We load and unload machine tools and presses at many sites, and much of that work is still done by hand.
We want a floor-mounted six-axis industrial robot arm, 300 a year, which our own fitters will run and repair.

1. It carries 20 kg, with the load's centre up to 50 mm ahead of the tool face and 60 mm off its axis. Reach is 1,584 mm from the vertical axis to the wrist centre.
2. It turns at least 150° each way on its base, bends the wrist at least 105° each way and rolls the tool at least 320° each way.
3. The three large axes reach 170°/s and the three wrist axes 320°/s.
4. It returns to a taught point within ±0.1 mm.
5. If power fails, it holds its load in any position.
6. The three large axes have end stops (ISO 10218-1) that hold the drive's full torque. A run into a stop at full speed and load may cost a small spare part, nothing more.
7. Our floor plates have three M16 bolts on a 456 mm circle. The base with its plugs fits within 750 × 510 mm.
8. It weighs at most 260 kg and hangs from one hook.
9. Tools fit ISO 9409-1-50-4-M6.
10. It runs from our existing cabinet: six servo drives, 400 V three-phase, 5,600 W in all, and 24 V for brakes. Its cables unplug at the base.
11. The halls have chips, dust and coolant splash.
12. A fitter can change any motor without taking the arm's links apart, and can find every axis's zero again without measuring equipment.
13. The maker is a machine shop with its own sand foundry. Parts of about 800 mm are too long for its mill, and gear flanks are ground outside.

# The design

**What 20 kg at full stretch asks of each joint**

I number the axes J1 to J6 from the floor. J2 stands 155 mm ahead of J1, the upper arm is 630 mm long, and the wrist centre lies 780 mm along and 175 mm across from J3. Stretched out, that is 155 + 630 + √(780² + 175²) = 1,584 mm.

The tool face is 130 mm further on, and the load's centre 50 mm beyond that. The load's torque on J2 is 20 × 9.81 × 1.61 = 316 N m. I estimate 72 kg of moving links at a mean 0.56 m, another 395 N m, so J2 must hold about 710 N m. J3 sees 192 N m from the load and at most about 335 N m in all. At J5 the lever is √(180² + 60²) = 190 mm: 37 N m, or 40 N m with the wrist's own weight. J4 sees about the same, and J6 12 N m.

**A plain chain, with the upper arm on one side**

A parallel link would let the J3 drive sit at the shoulder. That drive weighs 12.6 kg, so moving it saves 12.6 × 9.81 × 0.63 = 78 N m at J2. The price is two more pivots and less elbow travel. J2 can carry those 78 N m, so the drive stays at the elbow, and no balancer is needed.

A forked upper arm would avoid twist, but needs a second bearing at each end and takes the space of the J2 motor. With a single arm about 138 mm beside the forearm's plane, 54 kg twists it by 54 × 9.81 × 0.138 = 73 N m, and the load swung aside adds 37 N m. In the closed waist, about 80 × 74 mm between the middles of its 10 mm walls, that is 110,000 / (2 × 80 × 74 × 10) = 0.9 N/mm² of shear, which iron carries easily.

**Twelve leads through the turning base**

A motor in line with J1 would push the leads into an outside loop, among the chips. I use a hollow cycloidal reducer, 32.54 to 1, with the motor beside it on an 18 to 68 tooth gear pair: 123 to 1 in all. The leads rise through a 39 mm bore.

The gear pair's play of 0.08 mm at 68 mm radius shrinks through the reducer to 0.08 × 1,714 / 68 / 32.54 = 0.06 mm at the tool face. The reducers' own lost motion comes on top, and has to be worked out from their data before ±0.1 mm is shown.

The reducer's own bearings carry the whole arm. They allow 1,764 N m of tilting in work and 3,528 N m in an emergency stop. I estimate 880 N m at rest and 2,690 N m when J2 stops with peak torque. The compact reducer therefore has a price: at full reach J2 must take 0.45 s to reach full speed, and J1 and J2 0.7 s when both run. The 0.45 s still bring about 1,750 N m, too near the limit for estimated masses, so both ramps must be worked out again from weighed links.

**Drives against loads**

| Axis | Motor, ratio | Rated torque | Load at rest | Brake at joint | Speed |
|---|---|---|---|---|---|
| J1 | 3 kW, 123 | 490 N m | none | 1,970 N m | 190°/s |
| J2 | 3 kW, 121 | 920 N m | 710 N m | 1,940 N m | 205°/s |
| J3 | 1.5 kW, 105 | 400 N m | 335 N m | 840 N m | 210°/s |
| J4 | 400 W, 80 | 63 N m | 40 N m | 120 N m | 400°/s |
| J5 | 300 W, 80 | 44 N m | 40 N m | 104 N m | 360°/s |
| J6 | 300 W, 50 | 25 N m | 12 N m | 65 N m | 610°/s |

Brake torque is the motor brake times the ratio, before friction. J2 turns its motor at 205 / 6 × 121 = 4,130 rpm, under its 4,500. J5 has the least torque in hand.

**Wrist motors in the fork**

Three motors behind the elbow with nested shafts would balance the forearm, but they need long shafts inside each other, and rolling J4 would then turn J5 and J6 as well. The J5 and J6 motors weigh 1.34 kg each, and in the fork they cost J3 only 2.68 × 9.81 × 0.65 = 17 N m. Belts lead from them to the J5 axis. J5 has its strain-wave unit there; J6 goes on through a shaft and mitre gears to a gearhead. Tilting J5 therefore turns the flange slightly, and the controller must correct it. The fork's slot leans back so that the head clears it by 3 mm at 120°.

**Iron up to the elbow, aluminium beyond**

At 300 a year, sand moulds pay where die-casting tools would not, and they give hollow links in one piece. Base, turret and upper arm are ductile iron: at the same outline, aluminium would bend more than twice as far. From the elbow outward A356 saves weight on J2 and J3. Castings have draft and, on most machined faces, 3 mm of stock.

The upper arm is 794 mm long, too long for the mill. It is roughed on a long-bed router, and both reducer seats are then ground in one holding, so the fits don't rest on the router.

Gears are 16MnCr5, hobbed and case-hardened, with flanks ground outside. Shafts and hubs are turned, flat pieces laser-cut. The rear elbow cover and the dished wrist cover are sintered PA12, which needs no mould. Motors, reducers, bearings, seals, belts and mitre gears are bought.

**Stops that give way in the right place**

On J1 a soft Ø22 steel pin in the turret meets a post on the base. Peak torque, which the controller must limit to 1,225 N m, presses with 1,225 / 0.134 = 9.1 kN; I estimate that the pin's skin yields from 10.6 kN and that it folds at about 18 kN. It should take up a full-speed run of 770 J by bending, and is then driven out and replaced.

J2 and J3 have steel blocks with polyurethane buffers. The J2 block sits in a pocket and the J3 block on two dowels, so screws don't take the blow. The buffers can't absorb a full-speed run, about 580 J on J2. Longer ones would eat into travel. The brief sets none for J2 and J3, though, so before release both need longer spare pieces that hold the drive's full torque and crush in a full-speed run, proven by test with 20 kg. Their length, the force at which they crush and the travel they cost have still to be worked out. The model doesn't have these pieces yet; it still has the shorter buffers.

**Leads that twist, and what keeps coolant out**

J1's twist spreads over 0.5 m of slack lead: 165 / 0.5 = 330° a metre. J4's spreads over 0.8 m, most of it in loose turns in the forearm: 338° a metre. The leads are rated at 360, so the margin is small: the free lengths must be measured on the first arm, and increased if short. Over J2 and J3 eight leads run in a 37 mm conduit, which bends to about 65 mm radius at its holders, tight for the conduit, to keep its loops short. That stays open: it needs a conduit rated for this radius in motion, or turned holders and longer loops.

Lip seals close J1 and J4, O-rings the grease rooms, gaskets all covers but the base's bottom one. A keyed rubber bung shuts the lead bore at the deck. Condensate leaves through weep holes below.

**Building and repairing it**

The J1 reducer goes into the turret and the turret onto the base; then follow the J2 drive and the upper arm. Elbow and wrist are built on the bench. Dowels clock the main joints.

The J1 to J3 motors unscrew from outside, with their input gears. J2 and J3 are drained first, and the arm is propped, because the brakes leave with the motors. J4's motor comes out with its belt, once the rear cover and its gasket are off and the wrist's leads are unplugged there; the gasket is then renewed. The J5 and J6 motors come out once covers and belts are off, J5's first. Before work on any of these three motors the tool is taken off, because its weight would swing the wrist once motor or belt no longer brakes it. Gauge pins find the zeros of J1 to J5, and a key in two notches that of J6. J5 needs its right cover off.

**Check against the brief**

1. Load and reach: met, 20 kg at 1,584 mm; J5 is tightest, 40 of 44 N m at rest.
2. Travel: met, 165°, 120° and 360° each way.
3. Speed: met, 190°/s and 360°/s on the slowest axes, with the longer ramps at full reach.
4. Repeatability: to be tested.
5. Holding: met; every brake exceeds its load.
6. Stops: full drive torque, as the controller limits it, held by calculation on J1. On J2 and J3 it presses with 2,300 / 0.12 = 19 kN and 1,020 / 0.093 = 11 kN; the stresses in lugs, blocks and dowel seats have still to be worked out, and the buffers under it are to be tested. Full-speed run: J1 to be tested; J2 and J3 missed until their longer pieces pass the test. After such a crash buffers are replaced and the axis is zeroed.
7. Floor: met, three Ø18 holes on 456 mm; 679 × 459 mm with plugs.
8. Mass: met by estimate, 230 kg, to be weighed; the shoulder has a thread for an M12 eye bolt, which lifts 340 kg. The arm's pose that brings the centre of mass under it is still to be found.
9. Tool face: met, four M6 and a Ø6 pin hole on 50 mm, Ø31.5 centring, Ø63 rim.
10. Supply: voltage and plugs met, with one motor for each of the six drives; whether these suit the motors' 21 A peaks and encoders is to be asked of the buyer. The motors' ratings add up to 8.5 kW, so the controller must keep the cycle within 5,600 W; to be tested.
11. Dust and splash: to be tested.
12. Repair: met by the layout.
13. Making: met, with outside flank grinding, for all but the upper arm; whether the router can cut its ductile iron, and place its dowel holes closely enough, is to be checked.

design.py (build123d, millimetres) builds the pieces and their assembly, and ends with product, the parts list, where each made piece names the folder of its shop programs. Its other words: bodies: what moves as one, the first standing still; joins: how the copies of a body hold; joints: a tree, each at 0 in the pose drawn; couples: gears, screws, belts and cables; cables: drawn only; order: each copy with the way it comes from, and how far; show: about six seconds of the product at work; stands: false if it is held, hung or bolted down; mounted: what a wall, door or bench holds; yearly: how many are made in a year; spec: the ratings, loads, sizes and flows of such a product; drives: what moves each axis; tools: tool points with their payload; tolerances: datums, sizes and fits that matter, by piece. Part 1 of 5:

FILE: design.py
"""Six-axis industrial robot arm, 20 kg payload, 1,584 mm reach to the wrist centre."""

import math
from collections import namedtuple
from functools import cache

from build123d import *


# ---------------------------------------------------------------- axes
SHOULDER_X, SHOULDER_Z = 155, 485  # J2 from J1 and from the floor
ARM_LENGTH = 630  # J2 to J3
ELBOW_OFFSET = 175  # J3 to J4
FOREARM_LENGTH = 780  # J3 to the wrist centre, along J4
FLANGE_REACH = 130  # wrist centre to the tool face
LEAN, RAISE = 32.5, 17  # the upper arm leans back from upright; the forearm rises above level

ARM = Pos(SHOULDER_X, 0, SHOULDER_Z) * Rot(0, -LEAN, 0)  # z runs along the upper arm
ELBOW = ARM * Pos(0, 0, ARM_LENGTH) * Rot(0, LEAN - RAISE, 0)  # on J3; x is parallel to the forearm
FOREARM = ELBOW * Pos(0, 0, ELBOW_OFFSET)  # on J4
WRIST = FOREARM * Pos(FOREARM_LENGTH, 0, 0)

# ---------------------------------------------------------------- shop standards
STOCK = 3  # machining stock on castings
DRAFT = 1.5
LEAD = 0.5  # lead-in chamfer
EDGE = 0.4  # the break on cut edges that a hand meets
PLAY = 0.04  # comes off the diameter of a pilot
SEAT_PLAY = 0.02  # the seats of the three cycloidal reducers are gauged to the middle of H7; bought spigots are drawn at the middle of h7
END_FLOAT = 0.5  # of a second bearing; the reducer's own bearing locates the shaft
PITCH = {3: 0.5, 4: 0.7, 5: 0.8, 6: 1, 8: 1.25, 10: 1.5, 12: 1.75, 16: 2}
TAP_DRILL = {(3, 0.5): 2.5, (4, 0.7): 3.3, (5, 0.8): 4.2, (6, 1): 5, (8, 1.25): 6.8, (10, 1.5): 8.5, (10, 1): 9, (12, 1.75): 10.2}
CLEARANCE = {3: 3.4, 4: 4.5, 5: 5.5, 6: 6.6, 8: 9, 10: 11, 16: 18}
HEAD = {3: 5.5, 4: 7, 5: 8.5, 6: 10, 8: 13, 10: 16, 16: 24}  # ISO 4762
COUNTERBORE = {3: 6, 4: 7.5, 5: 9.5, 6: 11, 8: 14, 10: 17.5}
HEX_KEY = {3: 2.5, 4: 3, 5: 4, 6: 5, 8: 6, 10: 8, 16: 14}
SUNK_HEAD = 2.24  # ISO 10642, times the thread
CORD, GROOVE_WIDTH, GROOVE_DEPTH = 2, 2.8, 1.5  # O-rings in a face
GASKET, GASKET_FITTED = 1, 0.8
PORT_RING = 11  # bore of the O-ring where a grease way crosses a flange
SLIT, LEAD_SQUEEZE = 0.4, 0.6  # rubber cable grips: the slit that a lead is laid in by, and how much narrower than the lead its hole is
ARROW = (20, 14, 1)  # the arrows that are cast into deck and arm, and show an axis's two ways: length, width, depth
DIAMOND_LAND, DIAMOND_WIDTH, DIAMOND_FIT = 0.2, 0.7, 0.02  # diamond pins: the lands and the width across the relief, times the diameter; the shank is ground so much over (p6), the head under (f7)
ZERO_PIN, WRIST_ZERO_PIN = 8, 5  # a gauge pin drops through two H7 holes when an axis stands at its zero: J1 to J3, J4 and J5

UP = (Align.CENTER, Align.CENTER, Align.MIN)
DOWN = (Align.CENTER, Align.CENTER, Align.MAX)

Holes = namedtuple("Holes", "face spots d depth pitch through head sink reamed", defaults=(0, False, None, 0, False))
Bore = namedtuple("Bore", "face steps")  # steps: (diameter, depth from the face)
Turned = namedtuple("Turned", "outside inside")  # outlines of (radius, z)


# Faces, by the way they look. The robot's right side is -y.
def top(z, x=0, y=0):
    return Plane((x, y, z), (1, 0, 0), (0, 0, 1))


def under(z, x=0, y=0):
    return Plane((x, y, z), (1, 0, 0), (0, 0, -1))


def right(y, x=0, z=0):
    return Plane((x, y, z), (1, 0, 0), (0, -1, 0))


def left(y, x=0, z=0):
    return Plane((x, y, z), (1, 0, 0), (0, 1, 0))


def front(x, y=0, z=0):
    return Plane((x, y, z), (0, 1, 0), (1, 0, 0))


def back(x, y=0, z=0):
    return Plane((x, y, z), (0, -1, 0), (-1, 0, 0))


def polar(radius, angle):
    return radius * math.cos(math.radians(angle)), radius * math.sin(math.radians(angle))


def ring(circle, count, start=0):
    return [polar(circle / 2, start + 360 * k / count) for k in range(count)]


def corners(x, y):
    return [(x, y), (-x, y), (-x, -y), (x, -y)]


def flipped(spots):
    """The same spots, seen from the face on the other side."""
    return [(x, -y) for x, y in spots]


def tapped(face, spots, m, depth, through=False, pitch=None, head=None):
    return Holes(face, spots, m, depth, pitch or PITCH[m], through, head)


def cleared(face, spots, m, depth, head=0, sunk=False):
    """Clearance holes for screws of size m; head is the depth of a counterbore."""
    return Holes(face, spots, CLEARANCE[m], depth, 0, True, (COUNTERBORE[m], head) if head else None, SUNK_HEAD * m if sunk else 0)


def drilled(face, spots, d, depth):
    return Holes(face, spots, d, depth, through=True)


def reamed(face, spots, d, depth, through=False):
    """H7 holes for dowels and gauge pins."""
    return Holes(face, spots, d, depth, through=through, reamed=True)


def mouths(holes, far=False):
    """The chamfers that break the mouths of open holes, or their far ends."""
    d = holes.head[0] if holes.head and not far else holes.d
    face = Plane(holes.face.offset(-holes.depth).origin, holes.face.x_dir, -holes.face.z_dir) if far else holes.face
    return Holes(face, flipped(holes.spots) if far else holes.spots, d, 2 * EDGE, sink=d + 2 * EDGE)


def drill_depth(holes):
    """A blind thread is drilled three pitches deeper, a blind reamed hole one millimetre."""
    return holes.depth + (0 if holes.through else 3 * holes.pitch + holes.reamed)


def stepped(start, *rounds, hollow=False, edge=LEAD):
    """Outline of a stepped shaft or bore with its edges broken; each round is (diameter, z where it ends)."""
    way, outline = -1 if hollow else 1, []
    for k, (d, end) in enumerate(rounds):
        before = way * (d - rounds[k - 1][0]) / 2 if k else edge
        after = way * (d - rounds[k + 1][0]) / 2 if k + 1 < len(rounds) else edge
        r, first, last = d / 2, min(edge, before), min(edge, after)
        outline += [(r - way * first, start), (r, start + first)] if first > 0 else [(r, start)]
        outline += [(r, end - last), (r - way * last, end)] if last > 0 else [(r, end)]
        start = end
    return [p for k, p in enumerate(outline) if not k or math.dist(p, outline[k - 1]) > 1e-6]


def section(outside, inside=None):
    """Half of a round piece's section, to revolve about z."""
    inside = inside or [(0, outside[0][1]), (0, outside[-1][1])]
    with BuildSketch(Plane.XZ) as half:
        Polygon(*outside, *inside[::-1], align=None)
    return half.sketch


def hole_cutter(holes):
    outline = [(holes.d / 2, -holes.depth), (holes.d / 2, 0)]
    if drill_depth(holes) > holes.depth:
        core = (TAP_DRILL[holes.d, holes.pitch] if holes.pitch else holes.d - 0.2) / 2
        outline[:0] = [(core, -drill_depth(holes)), (core, -holes.depth)]
    if holes.head:
        d, depth = holes.head
        outline[-1:] = [(holes.d / 2, -depth), (d / 2, -depth), (d / 2, 0)]
    if holes.sink:
        outline[-1:] = [(holes.d / 2, (holes.d - holes.sink) / 2), (holes.sink / 2, 0)]
    with BuildPart() as cutter:
        revolve(section(outline), Axis.Z)
    return cutter.part


def drill(*patterns):
    """Drills, counterbores and taps hole patterns in the piece that is being built."""
    for holes in patterns:
        cutter = hole_cutter(holes)
        with Locations(*[holes.face.location * Pos(*spot) for spot in holes.spots]):
            add(cutter, mode=Mode.SUBTRACT)


def bore_cutter(seat):
    (mouth, _), start, outline = seat.steps[0], -LEAD, []
    for d, depth in seat.steps:
        outline += [(d / 2, start), (d / 2, -depth)]
        start = -depth
    with BuildPart() as cutter:
        revolve(section([*outline[::-1], (mouth / 2 + LEAD, 0)]), Axis.Z)
    return cutter.part


def bore(*seats):
    """Bores stepped seats, each with a lead-in, in the piece that is being built."""
    for seat in seats:
        cutter = bore_cutter(seat)
        with Locations(seat.face):
            add(cutter, mode=Mode.SUBTRACT)


def spot_face(face, d, stock=STOCK):
    """Takes the stock off a round face of the casting that is being built."""
    with Locations(face):
        Cylinder(d / 2, stock, align=UP, mode=Mode.SUBTRACT)


def groove(face, inner):
    """An O-ring's groove in the piece that is being built; inner is the ring's bore."""
    middle = (inner + CORD) / 2
    with BuildPart() as cutter:
        Cylinder(middle + GROOVE_WIDTH / 2, GROOVE_DEPTH, align=DOWN)
        Cylinder(middle - GROOVE_WIDTH / 2, GROOVE_DEPTH, align=DOWN, mode=Mode.SUBTRACT)
    with Locations(face):
        add(cutter.part, mode=Mode.SUBTRACT)


def lug_outline(first, second):
    """Two circles, each (x, y, radius), and what lies between their tangents."""
    (x1, y1, r1), (x2, y2, r2) = first, second
    way = math.degrees(math.atan2(y2 - y1, x2 - x1))
    spread = math.degrees(math.acos((r1 - r2) / math.hypot(x2 - x1, y2 - y1)))
    a, b, c = (Vector(x1, y1) + polar(r1, way + turn) for turn in (spread, 180, -spread))
    d, e, f = (Vector(x2, y2) + polar(r2, way + turn) for turn in (-spread, 0, spread))
    with BuildSketch() as outline:
        with BuildLine():
            ThreePointArc(a, b, c)
            Line(c, d)
            ThreePointArc(d, e, f)
            Line(f, a)
        make_face()
    return outline.sketch


def sector_outline(inner, outer, start, end, corner):
    """A part of a ring between two angles."""
    with BuildSketch() as outline:
        with BuildLine():
            for r in (inner, outer):
                ThreePointArc(polar(r, start), polar(r, (start + end) / 2), polar(r, end))
            for angle in (start, end):
                Line(polar(inner, angle), polar(outer, angle))
        make_face()
        fillet(outline.vertices(), corner)
    return outline.sketch


def arrows(apart):
    """Two triangles that point away from each other."""
    length, width, _ = ARROW
    with BuildSketch() as pair:
        with PolarLocations(apart / 2, 2):
            Polygon((0, -width / 2), (length, 0), (0, width / 2), align=None)
        fillet(pair.vertices(), 1)
    return pair.sketch


def seats(holes, lift=0):
    """Where the screws of a pattern bear."""
    sunk = holes.head[1] if holes.head else 0
    return [holes.face.location * Pos(x, y, lift - sunk) for x, y in holes.spots]


def threads(*patterns):
    """The tapped holes of a piece, for the product's list."""
    return [{"male": False, "d": h.d, "pitch": h.pitch, "from": list(place.position), "to": list((h.face.location * Pos(*spot, -h.depth)).position)}
            for h in patterns if h.pitch for spot, place in zip(h.spots, seats(h))]


# ---------------------------------------------------------------- servo motors: the flange lies on z = 0, the shaft points up
Motor = namedtuple("Motor", "frame flange spigot circle screw stator body cap_d cap collar_d collar shaft_d shaft key key_from key_to end_screw rotor_d sockets")
MAIN_MOTOR = Motor(130, 13, 110, 145, 8, 88, 122, 72, 40, 28, 8, 22, 45, 6, 11, 38, 6, 74, (22, 20, 104, 148))  # J1 and J2
ELBOW_MOTOR = Motor(100, 11, 95, 115, 8, 92, 124, 64, 30, 25, 8, 19, 40, 6, 11, 35, 6, 56, (20, 16, 107, 140))
ROLL_MOTOR = Motor(60, 7.5, 50, 70, 4, 72, 100, 48, 18, 17, 11, 14, 22, 5, 12, 22, 4, 34, (14, 12, 78, 91))  # J4
WRIST_MOTOR = Motor(60, 6, 50, 70, 4, 58, 86, 40, 16, 17, 11, 14, 22, 5, 12, 22, 4, 34, (14, 8, 47, 59))  # J5 and J6
MOTOR_SPIGOT = 3.5
KEYWAY = {2: (1.2, 1), 5: (3, 2.3), 6: (3.5, 2.8)}  # DIN 6885: depth in the shaft, depth in the hub

# ---------------------------------------------------------------- base
FOOT_HEIGHT, FOOT_CIRCLE, FOOT_CORNER, FOOT_SIDE = 28, 456, 32, 200
BELL_RADIUS, NECK_RADIUS, NECK_HEIGHT = 187, 127, 152
BOSS_RADIUS, BASE_HEIGHT = 100, 171
BELL_MOUTH, BELL_ROOF, BASE_CORE = 148, 138, 46
BOX_BACK, BOX_WIDTH, BOX_HIGH, BOX_LOW = -292, 272, 167, 139
BOX_STRAIGHT, BOX_SWEEP = -215, 135  # from here on its sides curve in to the bell, on this radius
BOX_WALL, BOX_FLOOR = 10, 14
PLUG_Y, PLUG_Z = 60, 85
REAR_OPENING, REAR_PLATE, REAR_SHEET = (216, 112), (256, 150), 4
PANEL_X, PANEL_Y, PANEL_Z = -230, 139, 86  # battery panel
PANEL_OPENING, PANEL, PANEL_SHEET = (86, 74), (110, 98), 2
PANEL_BEVEL = 2  # cast round its land, so that the cut leaves no square edge
POST_X, POST, POST_CORNER = -136, (30, 38, 62), 3
POST_SINK, POST_PLAY, POST_SEAT = 6, 0.1, (56, 60)  # the post stands in a pocket, whose walls take the blow
POST_EDGE, POST_BOSS_Z = 48, 116  # above this edge the post's flanks fall back, so that the stop pin has room to bend; it is screwed from inside the base
EARTH_SPOT, EARTH_PAD = (-84, -10), (15, 3)  # the earth terminal's pad under the bell's roof is faced, and masked from the paint
PAD = (16, 16, 3)  # rubber facing of the stop post
J1_PILOT, J1_CARRIER_SCREWS = 90, ring(130, 12, 15)
BOTTOM_RECESS, BOTTOM_DEPTH, BOTTOM_SHEET, BOTTOM_SCREWS = 330, 6, 2, ring(312, 6)
REAR_SCREWS = corners(119, 66) + [(0, 66), (0, -66)]
PANEL_SCREWS = corners(49, 43)
POST_SCREWS = [(0, 9.5), (0, -9.5)]
J1_DOWEL, J1_ZERO = [polar(65, 270)], [polar(118, 48)]  # the gauge pin passes beside the reducer's case
J1_DRAIN, J1_DRAIN_Z = 66, 161.5  # the J1 grease leaves through the reducer's carrier and the boss's left side
J1_DRAIN_FACE, J1_DRAIN_FLAT = left(BOSS_RADIUS - 2, 0, J1_DRAIN_Z), (90, 18)
WEEP_HOLES, WEEP_D, WEEP_GROOVE, WEEP_ANGLE = ring(280, 3, 60), 5, (8, 3), 60  # condensate leaves through the bottom cover and a groove under the foot
BASE_PILOT = Bore(top(BASE_HEIGHT), [(J1_PILOT, 8)])
BASE_HOLES = dict(
    dowels=drilled(top(FOOT_HEIGHT), ring(420, 3, 16) + ring(420, 3, -16), 8, FOOT_HEIGHT),
    floor=Holes(top(FOOT_HEIGHT), ring(FOOT_CIRCLE, 3), CLEARANCE[16], FOOT_HEIGHT, through=True, head=(32, 2)),
    carrier=cleared(under(BELL_ROOF), J1_CARRIER_SCREWS, 10, BASE_HEIGHT - BELL_ROOF, head=3),
    dowel=reamed(top(BASE_HEIGHT), J1_DOWEL, 8, 10),
    zero=reamed(top(NECK_HEIGHT), J1_ZERO, ZERO_PIN, 10),
    drain_ring=Holes(top(BASE_HEIGHT), [(0, J1_DRAIN)], PORT_RING + 2 * CORD, GROOVE_DEPTH),
    drain_down=Holes(top(BASE_HEIGHT), [(0, J1_DRAIN)], 6, BASE_HEIGHT - J1_DRAIN_Z),
    drain_way=Holes(J1_DRAIN_FACE, [(0, 0)], 9, BOSS_RADIUS - J1_DRAIN + 8),
    drain=tapped(J1_DRAIN_FACE, [(0, 0)], 10, 12, pitch=1),
    post=cleared(under(POST_BOSS_Z, POST_X), POST_SCREWS, 10, NECK_HEIGHT - POST_SINK - POST_BOSS_Z, head=3),
    bottom=tapped(under(BOTTOM_DEPTH), BOTTOM_SCREWS, 5, 12),
    rear=tapped(back(BOX_BACK, 0, PLUG_Z), REAR_SCREWS, 5, 10),
    panel=tapped(left(PANEL_Y, PANEL_X, PANEL_Z), PANEL_SCREWS, 5, 8.5),
    earth=tapped(under(BELL_ROOF - EARTH_PAD[1] - STOCK), [EARTH_SPOT], 6, 12 + STOCK, head=(COUNTERBORE[10], STOCK)),
    lid=tapped(top(BOX_HIGH, -270), [(0, 108), (0, -108)], 6, BOX_WALL + 1, through=True))
BASE_MOUTHS = {name: mouths(BASE_HOLES[name]) for name in ("dowels", "lid")}
BASE_FAR_MOUTHS = {name: mouths(BASE_HOLES[name], far=True) for name in ("dowels", "floor")}
PLUG_SCREWS, PLUG_CUTOUT = corners(16, 41.5), (35, 65)  # heavy-duty connector, size 10B
CELL_D, CELL_LENGTH, CELL_X = 18.5, 50.5, -14  # ER18505
STRAP, STRAP_POSTS, STRAP_HEIGHT, FOAM = (20, 52, 2.5), [(0, 20.6), (0, -20.6)], 20, (20, 36, 2)  # the posts touch the cells
STRAP_TABS = (12, 12, CELL_LENGTH + 0.5)  # width, depth and the room between them
BOARD, BOARD_X, BOARD_POSTS, BOARD_HEIGHT = (26, 68, 1.6), 28, [(0, 30), (0, -30)], 6
BOARD_PLUGS, CELL_PLUG_X, OUTPUT_PLUG_X, BOARD_HOLE = 19, 3, 6, 3.2  # from the board's middle
STANDOFF_D, CLINCH_D = 4.2, 6.4
CONNECTOR, CONNECTOR_FLANGE, CONNECTOR_HEIGHT, CONNECTOR_INSERT = (43, 73), (93, 5), 29, 20
HOOD_HEIGHT, GLAND_HEIGHT = 105, 122
PLUG_HOLES = tapped(top(REAR_SHEET), [(side * PLUG_Y + x, y) for side in (1, -1) for x, y in PLUG_SCREWS], 4, REAR_SHEET, through=True)
BASE_SHELF, BASE_SHELF_Z, BASE_LEG, BASE_LEG_SPOTS = 110, 32, (-41, 41, 40), [(25, 28), (-25, 28)]  # the harness bracket on the connector plate
BASE_BRACKET_HOLES = tapped(top(REAR_SHEET), [(y, BASE_SHELF_Z + z - PLUG_Z) for y, z in BASE_LEG_SPOTS], 4, REAR_SHEET, through=True)
TERMINAL_PALM, TERMINAL_TUBE, TERMINAL_REACH = (10, 1.7), (5.5, 3.8, 8), 18  # ring terminal 6 mm2, M6
POST_HOLES = tapped(under(0), POST_SCREWS, 10, 21)

# ---------------------------------------------------------------- J1 and the turret
DECK_BOTTOM, DECK_PARTING, DECK_TOP, DECK_RADIUS = 224, 303, 306, 120
NOSE_X, NOSE_HEEL, NOSE_ROOM = 208, 154, (108, 260, 292)
WEB_Y, WEB, COLUMN_WALL = -55, 13, 29
J1_CASE, J1_CASE_HEIGHT, J1_SPIGOT, J1_CARRIER = 226, 50, 182, 160  # hollow cycloidal reducer, size 50C
J1_CASE_SCREWS, J1_RING = ring(204, 8), 186
MODULE, PINION_TEETH, WHEEL_TEETH, BACKLASH = 2, 18, 68, 0.04
GEAR_CENTRES = MODULE * (PINION_TEETH + WHEEL_TEETH) / 2
J1_MOTOR_ANGLE, MOTOR_PAD_TOP, MOTOR_PAD, MOTOR_PAD_CORNER = 155, 335, 134, 22
J1_MOTOR_AT = polar(GEAR_CENTRES, J1_MOTOR_ANGLE)
WHEEL_Z, WHEEL_WIDTH, WHEEL_HUB, WHEEL_SCREWS = 246, 18, 28 - END_FLOAT, ring(78, 6)
TUBE_D, TUBE_BORE, TUBE_Z = 45, 39, 167
GEAR_ROOM, GEAR_ROOF, TURRET_CORES = 78, 272, (42, 48, 96)  # the cored holes in deck, motor pad and shoulder
PORTS = [polar(104, 206), polar(104, 248)]
# The J1 stop pin is solid and tough. It bends over the post's edge, so that a run into the post at full speed and load costs the pin only.
PIN_X, PIN_D, PIN_LENGTH, PIN_SOCKET, PIN_PRESS = 134, 22, 38, 32, 0.05
BUNG_BORE, BUNG_D, BUNG_Z, BUNG_HEIGHT, BUNG_BOSS = 46, 48, 310, 16, 62  # the rubber bung that shuts the cable tube and holds the harness to the turret
BUNG_KEY, BUNG_KEY_D = polar(BUNG_BORE / 2, 22.5), 7  # its nub lies in a notch of the cored hole
LEAD_RINGS = {"outer": (13.5, 14), "middle": (10.8, 15), "inner": (4.7, 5.5)}  # radius in the bundle, and in the bung
LEADS = [(9.5, "outer", 180), (6, "outer", 270), (9.5, "outer", 0), (6, "outer", 90), (8, "middle", 45), (6, "middle", 135), (6.5, "middle", 225), (6, "middle", 315),
         (6.5, "inner", 270), (6, "inner", 180), (6.5, "inner", 90), (6, "inner", 0)]  # power and encoder lead of J1 to J6: diameter, ring, angle
J1_SEAL, J1_SEAL_Z = (TUBE_D, 62, 8), 296
SHOULDER_RADIUS, J2_SEAT, J2_MOTOR_Y, J2_ROOM_Y = 119, -58, 12, -13
EAR, EAR_RADIUS = (160, 617), 15  # guides the gauge pin of J2
EYE_SEAT, EYE_D = top(SHOULDER_Z + SHOULDER_RADIUS - 1.5, SHOULDER_X, -18), 30  # flat and thread for an eye bolt DIN 580 M12 (340 kg), which lifts the robot
DECK_ARROWS_Z, DECK_ARROWS_APART = 264, 34
HARNESS_X, HARNESS_Z, HARNESS_HOLE = 47, 354, 40
# The J2 stop block is let into the turret, so that the pocket's walls take the blow and its screws only hold it down.
STOP_ANGLE, STOP_RADIUS, STOP_WIDTH, STOP_SPAN, STOP_HEIGHT, STOP_CORNER = 290.5, 120, 22, 21, 35, 3
STOP_SINK, STOP_PLAY = 7, 0.1
STOP_SCREWS = [polar(STOP_RADIUS, side * STOP_SPAN / 4) for side in (1, -1)]
J2_STOP = Plane(right(J2_SEAT + STOP_SINK, SHOULDER_X, SHOULDER_Z).location * Rot(0, 0, STOP_ANGLE))  # the pocket's floor
BUFFER, J2_BUFFER, J3_BUFFER = (20, 22), 20, 12  # polyurethane, 95 Shore A: the face, and the two thicknesses

# Cycloidal reducers of J2 and J3: the case seats on z = 0, the output looks up.
Cycloid = namedtuple("Cycloid", "flange_d flange circle screw spigot_d spigot output carrier_d pilot_d case_ring spots port hub_d hub gear")
OUTPUT_Y, PILOT_HEIGHT = -92, 4


def screw_groups(outer, count, step, inner):
    """Three groups of screws, one on each post of the carrier."""
    return [polar(r, post + turn) for post in (30, 150, 270)
            for r, turn in [(outer / 2, step * (k - (count - 1) / 2)) for k in range(count)] + [(inner / 2, -20), (inner / 2, 20)]]


J3_SEAT, J3_MOTOR_Y, J3_ROOM_Y = -62, 3, -23
J2_REDUCER = Cycloid(216, 18, 198, 8, 170, 36, J2_SEAT - OUTPUT_Y, 150, 70, 176, screw_groups(120, 5, 14.5, 90), polar(46, 210), 36, 55, 96)  # size 100N
J3_REDUCER = Cycloid(160, 14, 146, 6, 130, 33, J3_SEAT - OUTPUT_Y, 112, 40, 132, screw_groups(84, 4, 17, 60), polar(32, 90), 32, 48, 86)  # size 42N


def case_screws(unit):
    return ring(unit.circle, 16, 11.25)


def case_dowel(unit):
    return [(unit.circle / 2, 0)]


def output_dowel(unit):
    """It lets the arm go on in one position only, with its port over the carrier's grease way."""
    return [polar(math.hypot(*unit.spots[0]), 330)]


def motor_screws(motor, turn=0):
    return ring(motor.circle, 4, 45 + turn)


TURRET_BRACKET_SCREWS = [(55, -8), (-48, -22)]  # from the harness hole
TURRET_BORES = dict(
    reducer=Bore(under(DECK_BOTTOM), [(J1_SPIGOT + SEAT_PLAY, 11)]),
    bearing=Bore(under(GEAR_ROOF), [(78, 12), (72, 14), (J1_SEAL[1], J1_SEAL_Z - GEAR_ROOF), (48, DECK_TOP - GEAR_ROOF)]),
    pin=Bore(under(DECK_BOTTOM, PIN_X), [(PIN_D, PIN_SOCKET)]),
    j1_motor=Bore(top(MOTOR_PAD_TOP, *J1_MOTOR_AT), [(MAIN_MOTOR.spigot, 5)]),
    j2_reducer=Bore(right(J2_SEAT, SHOULDER_X, SHOULDER_Z), [(J2_REDUCER.spigot_d + SEAT_PLAY, J2_REDUCER.spigot + 1)]),
    j2_motor=Bore(left(J2_MOTOR_Y, SHOULDER_X, SHOULDER_Z), [(MAIN_MOTOR.spigot, 5)]))
TURRET_HOLES = dict(
    case=tapped(under(DECK_BOTTOM), J1_CASE_SCREWS, 10, 20),
    tooling=drilled(under(DECK_BOTTOM), [polar(106, -22.5), polar(106, -67.5)], 8, DECK_TOP - DECK_BOTTOM),  # they also push the reducer off its seat
    pin=drilled(under(DECK_BOTTOM + PIN_SOCKET, PIN_X), [(0, 0)], 10, NOSE_ROOM[1] - DECK_BOTTOM - PIN_SOCKET + 1),  # a bent pin is driven out through it
    zero=reamed(under(DECK_BOTTOM), flipped(J1_ZERO), ZERO_PIN, DECK_TOP - DECK_BOTTOM, through=True),
    eye=tapped(EYE_SEAT, [(0, 0)], 12, 22),
    ports=tapped(top(DECK_TOP), PORTS, 10, 18, pitch=1, head=(16, 5)),
    ways=drilled(top(DECK_TOP), PORTS, 9, DECK_TOP - GEAR_ROOF + 6),
    j1_motor=tapped(top(MOTOR_PAD_TOP, *J1_MOTOR_AT), motor_screws(MAIN_MOTOR, J1_MOTOR_ANGLE), 8, 15),
    j2_case=tapped(right(J2_SEAT, SHOULDER_X, SHOULDER_Z), case_screws(J2_REDUCER), 8, 20),
    dowel=reamed(right(J2_SEAT, SHOULDER_X, SHOULDER_Z), case_dowel(J2_REDUCER), 8, 14),
    stop=tapped(J2_STOP, STOP_SCREWS, 10, 14),
    bracket=tapped(right(WEB_Y, HARNESS_X, HARNESS_Z), TURRET_BRACKET_SCREWS, 6, WEB + 4, through=True),
    ear=reamed(right(WEB_Y), [EAR], ZERO_PIN, 18, through=True),
    j2_motor=tapped(left(J2_MOTOR_Y, SHOULDER_X, SHOULDER_Z), motor_screws(MAIN_MOTOR), 8, 15),  # blind: the grease room lies behind
    drain=tapped(left(J2_MOTOR_Y, SHOULDER_X, SHOULDER_Z), [(0, 74)], 10, J2_MOTOR_Y - J2_ROOM_Y, through=True, pitch=1))
TURRET_MOUTHS = {name: mouths(TURRET_HOLES[name]) for name in ("tooling", "zero", "eye", "ports", "ear")}
TURRET_FAR_MOUTHS = {name: mouths(TURRET_HOLES[name], far=True) for name in ("tooling", "zero", "ear")}
TUBE_PRESS, TUBE_LENGTH = (TUBE_D + 0.05, 28), 137  # its ground seat in the reducer's carrier runs out in a taper
SEAL_CONE = 5  # DIN 3760: a lip seal rides onto its track over a cone of 15 to 25 degrees
CABLE_TUBE = Turned(stepped(-3, (54, 0), TUBE_PRESS)[:-2] + [(TUBE_PRESS[0] / 2, TUBE_PRESS[1]), (TUBE_D / 2, TUBE_PRESS[1] + 2), (TUBE_D / 2, TUBE_LENGTH - SEAL_CONE), (20.8, TUBE_LENGTH)],
                    stepped(-3, (TUBE_BORE, TUBE_LENGTH), hollow=True))
CENTRE_GEAR = Turned(stepped(0, (MODULE * (WHEEL_TEETH + 2), WHEEL_WIDTH), (66, WHEEL_HUB)), stepped(0, (60, WHEEL_HUB), hollow=True))
CENTRE_GEAR_HOLES = cleared(top(WHEEL_WIDTH), WHEEL_SCREWS, 5, WHEEL_WIDTH)
PINION_FROM, PINION_TO, PINION_SEAT, PINION_KEYWAY, PINION_BORE = 69, 91, 60, 40, 46  # along the motor's shaft
PINION = Turned(stepped(MAIN_MOTOR.collar, (36, 52), (30, PINION_FROM), (MODULE * (PINION_TEETH + 2), PINION_TO)),
                stepped(MAIN_MOTOR.collar, (MAIN_MOTOR.shaft_d, PINION_BORE), hollow=True)[:2]
                + stepped(MAIN_MOTOR.collar, (MAIN_MOTOR.shaft_d, PINION_BORE), (CLEARANCE[6], PINION_SEAT), (COUNTERBORE[6], PINION_TO), hollow=True, edge=0)[1:])
CHIP_ROOM = 28.5
STOP_HOLES = cleared(top(STOP_HEIGHT), STOP_SCREWS, 10, STOP_HEIGHT, head=11)
STOP_PIN = Turned(stepped(-PIN_SOCKET, (PIN_D + PIN_PRESS, PIN_LENGTH), edge=1), None)

# ---------------------------------------------------------------- conduit and its holders
CONDUIT = 37
HOLDER_WIDTH, HOLDER_THICK, HOLDER_HEIGHT, HOLDER_RING, HOLDER_EAR = 82, 22, 38, 78, 10
HOLDER_SCREWS = [(33, 0), (-33, 0)]
BRACKET_SHEET, BRACKET_BEND = 4, 4
TURRET_REACH, ELBOW_REACH = 32, 29  # of a bracket's shelf, from the wall
HOLDER_EDGE = 12  # from the shelf's edge to the holder's middle
TURRET_BRACKET = (-55, 65, 42)  # from, to, height of its leg
ELBOW_BRACKET, ELBOW_SHELF = (-113, 41, 53), (-41, 41)

# ---------------------------------------------------------------- upper arm
HUB_RADIUS, TOP_RADIUS, WAIST = 95, 69, 48
ARM_BACK, ARM_PARTING, ARM_FACE, ARM_FLOOR = -96, -140, -180, -116  # depths
ARM_WALL, FACE_TAPER, BACK_TAPER, ARM_EDGE = 10, 10, 3, 12
SHOULDER_POCKET = ((0, 0, 75), (0, 89, 46))
ELBOW_POCKET = ((0, ARM_LENGTH, 50.5), (0, 558, 39))
LOWER_HOLDER_Z, UPPER_HOLDER_Z = 81, 600
PLATE_Z, PLATE, PLATE_SCREWS = (228, 446), (46, 30, 4), [(10, 0), (-10, 0)]
LUG_D, LUG_END = 18, -66
LUGS = [(polar(119, 159.5), polar(119, 151)), (polar(119, 111.5), polar(119, 120)),  # the two centres of each oblong stop lug: two for J2, one for J3
        [(x, ARM_LENGTH + z) for x, z in (polar(93, -89), polar(93, -84))]]
LUG_EAR = [polar(134, 145), polar(134, 165.5), polar(70, 190), polar(60, 140)]  # carries the rear stop lug
ARM_ARROWS_Z, ARM_ARROWS_APART = 173, 24
J3_ZERO, J3_ZERO_LUG = polar(95, -112), 52  # the holes of J3 line up with the forearm square to the arm, those of J2 with the arm upright
ARM_PORTS = [J2_REDUCER.port, (J3_REDUCER.port[0], ARM_LENGTH + J3_REDUCER.port[1])]
ARM_BORES = [Bore(left(OUTPUT_Y), [(J2_REDUCER.pilot_d, PILOT_HEIGHT + GROOVE_DEPTH)]), Bore(left(OUTPUT_Y, 0, ARM_LENGTH), [(J3_REDUCER.pilot_d, PILOT_HEIGHT + GROOVE_DEPTH)])]
HUB_PLATE = OUTPUT_Y - ARM_FLOOR
ARM_HOLES = dict(
    j2=cleared(right(ARM_FLOOR), J2_REDUCER.spots, 8, HUB_PLATE, head=8),
    j3=cleared(right(ARM_FLOOR, 0, ARM_LENGTH), J3_REDUCER.spots, 6, HUB_PLATE, head=6),
    j2_dowel=reamed(left(OUTPUT_Y), flipped(output_dowel(J2_REDUCER)), 8, 10),
    j3_dowel=reamed(left(OUTPUT_Y, 0, ARM_LENGTH), flipped(output_dowel(J3_REDUCER)), 6, 8),
    zeros=reamed(left(ARM_BACK), flipped([(EAR[0] - SHOULDER_X, EAR[1] - SHOULDER_Z), (J3_ZERO[0], ARM_LENGTH + J3_ZERO[1])]), ZERO_PIN, ARM_WALL + 1, through=True),
    ports=tapped(right(ARM_FLOOR), ARM_PORTS, 10, HUB_PLATE, through=True, pitch=1, head=(16, 3)),
    port_rings=drilled(left(OUTPUT_Y), flipped(ARM_PORTS), PORT_RING + 2 * CORD, GROOVE_DEPTH),  # with the rings in the pilots, they keep the grease from the screw holes
    tooling=drilled(left(ARM_BACK), [(0, -101), (-16, -549)], 8, ARM_BACK - ARM_FLOOR),
    holders=tapped(right(ARM_FLOOR), [(x, z) for z in (LOWER_HOLDER_Z, UPPER_HOLDER_Z) for x, _ in HOLDER_SCREWS], 5, 11),
    plates=tapped(right(ARM_FACE), [(x, z) for z in PLATE_Z for x, _ in PLATE_SCREWS], 5, ARM_WALL, through=True))

# ---------------------------------------------------------------- toothed belts, HTD 5M, all 1 to 1
BELT_PITCH, BELT_WIDTH, BELT_BACK, BELT_LAND = 5, 9, 1.2, 0.57
PULLEY_TEETH, PULLEY_D, PULLEY_FLANGE, PULLEY_LENGTH, PULLEY_RIM = 30, 46.6, 52, 13, 1.5
GAP_RADIUS, TOOTH_DEPTH, GAP_FLARE, TIP_RADIUS, BELT_TOOTH = 1.6, 2.16, 6, 0.45, 3  # the groove of ISO 13050 H5M, and the tooth that runs in it
J4_CENTRES, J5_CENTRES, J6_CENTRES = 52.5, 95, 157.5
BELT_AT = WRIST_MOTOR.collar + (PULLEY_LENGTH + PULLEY_RIM) / 2  # from a motor's flange
PULLEY = Turned(stepped(0, (PULLEY_FLANGE, PULLEY_RIM), (PULLEY_D, PULLEY_LENGTH), edge=0.3), stepped(0, (WRIST_MOTOR.shaft_d, PULLEY_LENGTH), hollow=True))
PULLEY_DISC = Turned(stepped(-1.5, (WRIST_MOTOR.shaft_d - 0.1, 0), (PULLEY_FLANGE, PULLEY_RIM), edge=0.3), None)
DISC_HOLE = cleared(top(PULLEY_RIM), [(0, 0)], 4, PULLEY_RIM + 1.5, sunk=True)
MOTOR_PLATE, J4_SHEET, SLOT_TRAVEL = 4, 5, 3

# ---------------------------------------------------------------- elbow housing and J4; x from J3 along the forearm
ELBOW_RADIUS, ELBOW_SIDE, NECK_FRONT = 87, 60, 105
BLOCK_BACK, BLOCK_FRONT, BLOCK_BOTTOM, BLOCK_TOP = 48, 112, 132, 268
BARREL_RADIUS, J4_SEAT = 63, 165
ELBOW_SEAT, ELBOW_CORE = 140, 88  # the J3 motor's seat and the hole in it
LAND = (66, 49.5, 130, 198, 272)  # of the rear cover: half its width, the same beside the web, and its heights
J4_PLATE_X, J4_MOTOR_Z = 104, ELBOW_OFFSET + J4_CENTRES
MOTOR_POCKET = (90, 150, 261)  # width, bottom, top
J4_PLATE, J4_PLATE_SCREWS = (86, 60, 9), corners(37.5, 16)
COVER_SCREWS = [(30, 142), (-30, 142), (52, 232), (-52, 232)]
BRACKET_Y, ELBOW_HOLDER_X, ELBOW_SHELF_Z = -65, 163, 202
BRACKET_SEAT = (76, 172)
ELBOW_BRACKET_SCREWS = [(BRACKET_SEAT[0] + x, BRACKET_SEAT[1] + z) for x, z in corners(12, 14)]
SECTOR, SECTOR_FROM, SECTOR_TO, SECTOR_HEIGHT = (82, 104), 15.5, 56.5, 25  # the J3 stop block
SECTOR_SCREWS = [polar(93, 36), polar(93, 51)]
SECTOR_DOWELS, SECTOR_REAMER = [polar(93, 27), polar(93, 43.5)], 8.05  # they take the blow; the block slips over them
SECTOR_HOLES = dict(screws=cleared(top(SECTOR_HEIGHT), SECTOR_SCREWS, 8, SECTOR_HEIGHT, head=9), dowels=reamed(under(0), flipped(SECTOR_DOWELS), SECTOR_REAMER, 11))
# hollow strain wave unit 25
J4_FLANGE_D, J4_FLANGE, J4_BODY, J4_DEPTH, J4_OUTPUT, J4_INPUT = 115, 9, 90, 27.5, 21, -33.5
J4_BORE, J4_SHAFT, J4_OUTPUT_D, J4_INPUT_D = 29, 35, 76, 42
J4_CASE_SCREWS, J4_OUTPUT_SCREWS, J4_INPUT_SCREWS = ring(102, 12, 15), ring(57, 12, 15), ring(35.5, 6)
J4_PILOT, J4_PILOT_DEPTH, J4_DOWEL = 45, 3, [(28.5, 0)]
ELBOW_BORES = dict(
    reducer=Bore(right(J3_SEAT), [(J3_REDUCER.spigot_d + SEAT_PLAY, J3_REDUCER.spigot + 1)]),
    motor=Bore(left(J3_MOTOR_Y), [(ELBOW_MOTOR.spigot, 5)]),
    j4=Bore(front(J4_SEAT, 0, ELBOW_OFFSET), [(J4_BODY, J4_DEPTH + 1.5)]))
ELBOW_HOLES = dict(
    case=tapped(right(J3_SEAT), case_screws(J3_REDUCER), 6, 14),
    dowel=reamed(right(J3_SEAT), case_dowel(J3_REDUCER), 6, 12),
    stop=tapped(right(J3_SEAT), SECTOR_SCREWS, 8, 17),
    stop_dowels=reamed(right(J3_SEAT), SECTOR_DOWELS, 8, 14),
    zero=reamed(right(-J3_ZERO_LUG), [J3_ZERO], ZERO_PIN, J3_ZERO_LUG, through=True),
    bracket=tapped(right(BRACKET_Y), ELBOW_BRACKET_SCREWS, 5, 11),
    motor=tapped(left(J3_MOTOR_Y), motor_screws(ELBOW_MOTOR), 8, 16),  # blind: the grease room lies behind
    drain=tapped(left(J3_MOTOR_Y), [(0, 58)], 10, J3_MOTOR_Y - J3_ROOM_Y, through=True, pitch=1),
    j4=tapped(front(J4_SEAT, 0, ELBOW_OFFSET), J4_CASE_SCREWS, 4, 12),
    cover=tapped(back(BLOCK_BACK), COVER_SCREWS, 4, 10),
    plate=tapped(back(J4_PLATE_X, 0, J4_MOTOR_Z), J4_PLATE_SCREWS, 4, 9))
REAR_COVER, HOOD_WALL, HOOD_WIDTH, HOOD_PORT = 3, 2, 86, (18, 176, 25)  # the port's x, z and diameter
GLAND_BORE, GLAND_D, GLAND_LENGTH, GLAND_BARB = 16, 31, 16, (26, 3)  # clamps the four wrist leads in that port
SPONGE, SPONGE_FITTED, SPONGE_HOLE, SPONGE_WINDOW = 3, 2, 8.8, (80, 30)  # the rear cover's gasket, its holes round the bosses and its window for the wrist leads
SPONGE_RIM, SPONGE_LIP = 1, 1  # how far it stands out round the cover, and how far the J4 motor spreads its opening
COVER_X, COVER_BOSS = BLOCK_BACK - SPONGE_FITTED, 8  # the cover stands on a boss at each screw, which sets the gasket's squeeze
HOOD = [(COVER_X, 152), (14, 156), (-10, 168), (-10, 194), (COVER_X, 194)]
COVER_OUTLINE = [(47.5, 135), (47.5, 200), (57.5, 212), (57.5, 252), (46, 265)]  # its half
RING_FROM, RING_TO, RING_RADIUS, DRUM_RADIUS, DRUM_END = 205, 222, 67, 58.5, 276.5
HUB_FLANGE, HUB_END, J4_BEARING_X, J4_SEAL_X, J4_SEAL, DRUM_CORE = 267, 277, 240, 254, (75, 90, 10), 84
DRUM_BORES = dict(
    unit=Bore(back(J4_SEAT + 0.5), [(J4_FLANGE_D, J4_FLANGE - 0.5), (J4_BODY + 1, J4_OUTPUT)]),
    bearing=Bore(front(DRUM_END), [(111, DRUM_END - HUB_FLANGE + 1), (90, DRUM_END - J4_BEARING_X)]))
J4_ZERO_X, INDEX_LUG = (RING_FROM + RING_TO) / 2, (18, 85)  # the lug under the collar guides the gauge pin of J4 into the hub: its width and reach
DRUM_HOLES = dict(
    case=cleared(front(HUB_FLANGE - 1), J4_CASE_SCREWS, 4, HUB_FLANGE - 1 - J4_SEAT - J4_FLANGE, head=HUB_FLANGE - 1 - RING_FROM),
    zero=reamed(under(-INDEX_LUG[1], J4_ZERO_X), [(0, 0)], WRIST_ZERO_PIN, INDEX_LUG[1] - DRUM_CORE / 2 + 1, through=True),
    plug=tapped(under(-INDEX_LUG[1], J4_ZERO_X), [(0, 0)], 6, 8))
LINER_D, LINER_WALL, LINER_FROM, LINER_TO = 27, 1.5, 100, 210
REAR_SPIGOT, FRONT_SPIGOT, SPIGOT_LENGTH = 70, 62, 3.5  # of the forearm tube
HUB_SEAT, HUB_D, HUB_SHOULDER = J4_SEAT + J4_OUTPUT, 69, J4_BEARING_X + 10 + END_FLOAT
HUB_START = HUB_SEAT - J4_PILOT_DEPTH + 0.5
J4_HUB = Turned(stepped(HUB_START, (J4_PILOT - PLAY, HUB_SEAT), (HUB_D, J4_BEARING_X - 1), (70, HUB_SHOULDER))[:-2] + [(35, HUB_SHOULDER), (35.4, HUB_SHOULDER), (J4_SEAL[0] / 2, HUB_SHOULDER + SEAL_CONE)]
                + stepped(HUB_SHOULDER, (J4_SEAL[0], HUB_FLANGE), (109, HUB_END))[2:],
                stepped(HUB_START, (38, HUB_SEAT + 3), (LINER_D + 0.1, LINER_TO), (42, HUB_END - 4), (REAR_SPIGOT, HUB_END), hollow=True))
FOREARM_SCREWS, ROOT_SCREWS = ring(97, 8, 22.5), ring(84, 8, 22.5)
FOREARM_DOWEL, ROOT_DOWEL = ring(97, 1), ring(84, 1)
J4_HUB_HOLES = dict(
    output=cleared(top(HUB_END - 4), J4_OUTPUT_SCREWS, 4, HUB_END - 4 - HUB_SEAT, head=67.5),
    output_dowel=reamed(under(HUB_SEAT), J4_DOWEL, 4, 6),
    zero=reamed(right(-HUB_D / 2, 0, J4_ZERO_X), [(0, 0)], WRIST_ZERO_PIN, 4),
    forearm=tapped(top(HUB_END), FOREARM_SCREWS, 6, HUB_END - HUB_FLANGE, through=True),
    forearm_dowel=reamed(top(HUB_END), FOREARM_DOWEL, 5, HUB_END - HUB_FLANGE, through=True))
HOLLOW_LENGTH, HOLLOW_TEETH = 21, 13.5  # the J4 hollow pulley, from its toothed end to its seat
HOLLOW_PULLEY = Turned(stepped(0, (PULLEY_D, HOLLOW_TEETH), (48, HOLLOW_LENGTH + 3), edge=0.3), stepped(0, (J4_BORE, HOLLOW_LENGTH), (J4_INPUT_D, HOLLOW_LENGTH + 3), hollow=True))
HOLLOW_PULLEY_HOLES = cleared(under(0), J4_INPUT_SCREWS, 3, HOLLOW_LENGTH)

# ---------------------------------------------------------------- forearm tube
TUBE_RADIUS, TUBE_WALL, TUBE_FLANGE, TUBE_END = 36, 8, 10, 564
ROOT_RADIUS, REAR_FLARE, FRONT_FLARE = 48, 54, 37.4
SCALLOP, SCALLOP_FLOOR, SCALLOP_CORNER = (24, 15), 43, 2.5  # the pockets of the screw heads in the rear flare
FOREARM_HOLES = dict(
    rear=cleared(back(HUB_END), FOREARM_SCREWS, 6, TUBE_FLANGE),
    rear_dowel=reamed(back(HUB_END), [(-y, z) for y, z in FOREARM_DOWEL], 5, 8),
    front=cleared(front(TUBE_END), ROOT_SCREWS, 5, TUBE_FLANGE),
    front_dowel=reamed(front(TUBE_END), ROOT_DOWEL, 5, TUBE_FLANGE, through=True))

# ---------------------------------------------------------------- wrist; x from the wrist centre
FORK_ROOT, COVER_CENTRES, COVER_RADIUS, COVER_SHEET = TUBE_END - FOREARM_LENGTH, 147, 50.5, 3
FORK_RADIUS, FORK_RIM, FORK_SIDE, FORK_OPENING = 55.5, 52.5, 66, 43
FORK_SLOT, FORK_BOSS, FORK_FLOOR, FORK_ROOM, ROOT_CONE, ROOT_CORE = 44.5, 36.5, 49.5, 50, 8, 50  # the root is cast as a flat cone, for draft
SLOT_END = [(-93.5, 70), (-76, 38.5), (-62.5, 31), (-57, 21)]  # 3 mm clear of the head at 120 degrees
ROOM_END = [(-94, 60), (-80.5, 35.5), (-66.5, 27.5), (-62, 19.5)]  # 3 mm clear of the J5 motor
FEED_PAD = [(-COVER_CENTRES, FORK_ROOM), (-108, FORK_OPENING), (-80, FORK_OPENING), (-80, FORK_ROOM)]  # roof and floor are as thick as the rims here, and feed the lower one
LEDGE_Y, LEDGE, LEDGE_FROM, LEDGE_TO, LEDGE_Z, LEDGE_STOCK = 40, 8, 9, 30, 31.5, 1.5
WRIST_PLATE_SCREWS = [(u, side * 36.8) for u in (14, 25) for side in (1, -1)]  # from a motor's axis, toward the other motor
PLATE_EARS = (7, 31, 42)  # from, to, half their span
COVER_RING = 47
WRIST_COVER_SCREWS = [(x, side * COVER_RING) for x in (0, -COVER_CENTRES / 2, -COVER_CENTRES) for side in (1, -1)] + [(COVER_RING, 0), (-COVER_CENTRES - COVER_RING, 0)]
# Cup-type strain wave unit 20, 44 long from its output to the cover of its input bearing
J5_FLANGE_D, J5_BODY, J5_OUTPUT_D, J5_COVER_D = 85, 72, 58, 64
J5_OUTPUT_Y, J5_SEAT, J5_BACK, J5_END = 27, 47.5, 61.5, 71
J5_CASE_SCREWS, J5_OUTPUT_SCREWS, J5_DOWEL = ring(78.5, 12, 15), ring(32, 8, 22.5), [(-25, 0)]
CLAMP_RING = (42, 20, 2)  # spreads the output screws' load over the tilt housing's floor
J5_LEDGE_Y = J5_END + 1 - WRIST_MOTOR.collar  # the J5 motor stands out with its reducer, which keeps its encoder 12 mm clear of the J6 belt
DISH_RADIUS, DISH_WALL, DISH_DEPTH = 41, 2.5, 22  # the room in the left cover, over the J5 belt
J5_BEARING_Y, J5_ZERO = -38.5, [polar(COVER_RING, 15)]  # the gauge pin of J5 goes in with the right cover off
GRIP, GRIP_FITTED, GRIP_SPOTS = 10, 8, [(13, -16), (3, -16), (3, 16), (13, 16)]  # the rubber disc that holds the four wrist leads

FORK_BORES = dict(
    root=Bore(back(FORK_ROOT), [(FRONT_SPIGOT, SPIGOT_LENGTH + GRIP_FITTED)]),
    reducer=Bore(left(FORK_FLOOR), [(J5_FLANGE_D + 0.5, FORK_FLOOR - J5_SEAT), (J5_BODY, FORK_FLOOR - FORK_BOSS)]),
    bearing=Bore(right(-FORK_FLOOR), [(78, FORK_FLOOR + J5_BEARING_Y), (J5_BODY + 1, FORK_FLOOR - FORK_BOSS)]))
FORK_HOLES = dict(
    root=tapped(back(FORK_ROOT), ROOT_SCREWS, 5, 11.5),
    root_dowel=reamed(back(FORK_ROOT), [(-y, z) for y, z in ROOT_DOWEL], 5, 8),
    zero=reamed(right(-FORK_SIDE), J5_ZERO, WRIST_ZERO_PIN, FORK_SIDE - FORK_BOSS, through=True),
    left_cover=tapped(left(FORK_SIDE), WRIST_COVER_SCREWS, 3, 7.5),
    right_cover=tapped(right(-FORK_SIDE), WRIST_COVER_SCREWS, 3, 7.5),
    reducer=tapped(left(J5_SEAT), J5_CASE_SCREWS, 3, J5_SEAT - FORK_BOSS, through=True),
    j5_plate=tapped(left(J5_LEDGE_Y, -J5_CENTRES), [(-u, z) for u, z in WRIST_PLATE_SCREWS], 4, LEDGE, through=True),
    j6_plate=tapped(right(-LEDGE_Y, -J6_CENTRES), WRIST_PLATE_SCREWS, 4, LEDGE, through=True))
TILT_RADIUS, TILT_SIDE, TILT_NECK, HEAD_SIDE, HEAD_CORNER, HEAD_X = 48, 33.5, 34.5, 84, 10, 78  # the neck is waisted to clear the fork at 120 degrees
HEAD_SHOULDER = 6  # the corners' radius behind the head, where its screw holes end
HEAD_SCREWS, HEAD_FLANGE, GEARHEAD_D, GEARHEAD_END, GEARHEAD_PILOT = corners(33, 33), 12, 78, 114, 64
J6_OUTPUT_D, J6_OUTPUT_X, J6_OUTPUT_SCREWS = 58, 117, ring(44, 8, 22.5)
J6_DOWEL, ZERO_NOTCH = [(0, -22)], (3, 2)  # a gauge key drops into the notches on top of flange and gearhead at the zero of J6
# The mitre gears and their shafts are measured from the apex, which is the wrist centre
MITRE_MODULE, MITRE_TEETH, MITRE_FACE, MITRE_NOSE, MITRE_BACK, MITRE_BORE = 1.25, 20, 5, 9.5, 23.5, 8
MITRE_SHIM = 0.3  # chosen to set the mesh
SHAFT_BEARING, SHAFT_COLLAR = (12, 24, 6), 49  # 6901
SHAFT_SEAT = LEDGE_Y + WRIST_MOTOR.collar
SHAFT_END = LEDGE_Y + WRIST_MOTOR.shaft
GEAR_SHAFT = Turned(stepped(MITRE_NOSE + 0.5, (MITRE_BORE - 0.02, MITRE_BACK), (12, SHAFT_COLLAR), (15.5, SHAFT_SEAT), (WRIST_MOTOR.shaft_d - 0.02, SHAFT_END), edge=0.3), None)
GEAR_SHAFT_HOLES = [tapped(under(MITRE_NOSE + 0.5), [(0, 0)], 3, 8), tapped(top(SHAFT_END), [(0, 0)], 4, 10)]
GEAR_KEY, PULLEY_KEY = (2, 10, 17), (5, 10, SHAFT_END - 5)  # width, length, middle
BEARING_SEATS = [(24, MITRE_BACK + 6), (20, SHAFT_COLLAR - 6)]
TRUNNION_SPIGOT, TRUNNION_END, TRUNNION_SCREWS = 42.5, 50.3, ring(50.5, 6, 30)
TRUNNION = Turned(stepped(MITRE_BACK, (TRUNNION_SPIGOT - PLAY, TILT_SIDE), (60, 10 + END_FLOAT - J5_BEARING_Y), (65, TRUNNION_END)), stepped(MITRE_BACK, *BEARING_SEATS, (24, TRUNNION_END), hollow=True, edge=0.3))
TRUNNION_HOLES = cleared(top(TRUNNION_END), TRUNNION_SCREWS, 4, TRUNNION_END - TILT_SIDE, head=4.3)
SLEEVE_D, SLEEVE_SEAT, SLEEVE_SCREWS = 32, 44, ring(41, 4, 45)
SLEEVE = Turned(stepped(MITRE_BACK, (SLEEVE_D - PLAY, SLEEVE_SEAT), (50, SHAFT_COLLAR)), stepped(MITRE_BACK, *BEARING_SEATS, (24, SHAFT_COLLAR), hollow=True, edge=0.3))
SLEEVE_HOLES = cleared(top(SHAFT_COLLAR), SLEEVE_SCREWS, 4, SHAFT_COLLAR - SLEEVE_SEAT)
TILT_FLOOR, TILT_CORE = 22, 45  # the gear room's floor, under the J5 output screws; the cored hole in the head
GEAR_PORTS = [(0, -12), (0, 12)]  # fill and vent of the mitre gears' grease
TILT_BORES = dict(
    trunnion=Bore(right(-TILT_SIDE), [(TRUNNION_SPIGOT, TILT_SIDE + TILT_FLOOR)]),
    reducer=Bore(left(TILT_SIDE), [(J5_BODY + 2, TILT_SIDE - J5_OUTPUT_Y - 2), (J5_OUTPUT_D, TILT_SIDE - J5_OUTPUT_Y)]),
    head=Bore(front(HEAD_X), [(GEARHEAD_PILOT, 6), (51, HEAD_X - SLEEVE_SEAT), (SLEEVE_D, HEAD_X - 9)]))
TILT_HOLES = dict(
    trunnion=tapped(right(-TILT_SIDE), TRUNNION_SCREWS, 4, 10),
    output=cleared(left(J5_OUTPUT_Y), J5_OUTPUT_SCREWS, 6, J5_OUTPUT_Y - TILT_FLOOR),
    dowel=reamed(left(J5_OUTPUT_Y), J5_DOWEL, 5, 6),
    zero=reamed(right(-TILT_SIDE), J5_ZERO, WRIST_ZERO_PIN, 5),
    fill=tapped(top(TILT_RADIUS), GEAR_PORTS, 6, 9),
    ways=drilled(top(TILT_RADIUS), GEAR_PORTS, 5, TILT_RADIUS - TRUNNION_SPIGOT / 2 + 1),
    sleeve=tapped(front(SLEEVE_SEAT), SLEEVE_SCREWS, 4, 8.5),
    head=tapped(front(HEAD_X), HEAD_SCREWS, 5, 9.5))
FLANGE_D = 68
# ISO 9409-1-50-4-M6
TOOL_FLANGE = Turned(stepped(J6_OUTPUT_X - 2, (FLANGE_D, FLANGE_REACH - 6), (63, FLANGE_REACH)),
                     stepped(J6_OUTPUT_X - 2, (J6_OUTPUT_D, J6_OUTPUT_X), (20, FLANGE_REACH - 6), (31.5, FLANGE_REACH), hollow=True))
FLANGE_THICK = FLANGE_REACH - J6_OUTPUT_X
TOOL_FLANGE_HOLES = dict(
    tool=tapped(top(FLANGE_REACH), ring(50, 4, 45), 6, FLANGE_REACH - J6_OUTPUT_X + 2, through=True),
    pin=Holes(top(FLANGE_REACH), [polar(25, 90)], 6, FLANGE_THICK + 2, through=True, reamed=True),
    dowel=reamed(under(J6_OUTPUT_X), flipped(J6_DOWEL), 4, 4.5),
    output=cleared(top(FLANGE_REACH), J6_OUTPUT_SCREWS, 4, FLANGE_THICK, head=5))


# ================================================================ castings: the body as poured, the room that the cores keep free, and the piece as machined
def inside_corners(part, where):
    """The sharp hollow edges of a casting, to blend; where picks them by their middles."""
    beside = {}
    for face in part.faces():
        for edge in face.edges():
            beside.setdefault(edge, []).append(face)

    def hollow(middle, faces):
        a, b = (face.normal_at(middle) for face in faces)
        return a.dot(b) < 0.95 and part.is_inside(middle + (a - b).normalized() * 0.1)

    return [edge for edge, faces in beside.items() if len(faces) == 2 and where(edge @ 0.5) and hollow(edge @ 0.5, faces)]


def near(a, b):
    return abs(a - b) < 0.1


def land(part, face):
    """The largest flat of a piece that lies on a face."""
    return part.faces().filter_by(face).filter_by(lambda flat: near(face.to_local_coords(flat.center()).Z, 0)).sort_by(SortBy.AREA)[-1]


def rims(part, *faces):
    """The outer edges of the machined lands on these faces."""
    return [edge for face in faces for edge in land(part, face).outer_wire().edges()]


def burr(part, face, where, short):
    """What a chamfer takes off a rim that it can't follow all round; where picks the edges by their middles, and it ends so far short of their ends."""
    with BuildLine() as rim:
        for edge in [edge for edge in rims(part, face) if where(edge @ 0.5)]:
            if near((edge @ 1 - edge @ 0).length, edge.length):
                Line(edge @ 0, edge @ 1)
            else:
                add(edge)
    share = short / rim.wire().length
    path = rim.wire().trim(share, 1 - share)
    across = Plane(path @ 0, face.z_dir, path % 0)
    inward = 1 if land(part, face).is_inside(across.from_local_coords((0, EDGE, EDGE))) else -1
    with BuildPart() as cut:
        with BuildSketch(across):
            Polygon((EDGE, 2 * EDGE * inward), (EDGE, -EDGE * inward), (-2 * EDGE, -EDGE * inward), align=None)
        sweep(path=path)
    return cut.part


def foot_outline():
    """A triangle with round corners and bulging sides."""
    reach, side = FOOT_CIRCLE / 2, FOOT_SIDE - FOOT_CORNER
    offset = (reach**2 - side**2) / (2 * side - reach)
    spread = math.degrees(math.atan2(offset * math.sin(math.radians(60)), reach + offset / 2))
    with BuildSketch() as outline:
        with BuildLine():
            for way in (0, 120, 240):
                a, tip, b = (Vector(polar(reach, way)) + polar(FOOT_CORNER, way + turn) for turn in (-spread, 0, spread))
                ThreePointArc(a, tip, b)
                ThreePointArc(b, polar(FOOT_SIDE, way + 60), Vector(polar(reach, way + 120)) + polar(FOOT_CORNER, way + 120 - spread))
        make_face()
    return outline.sketch
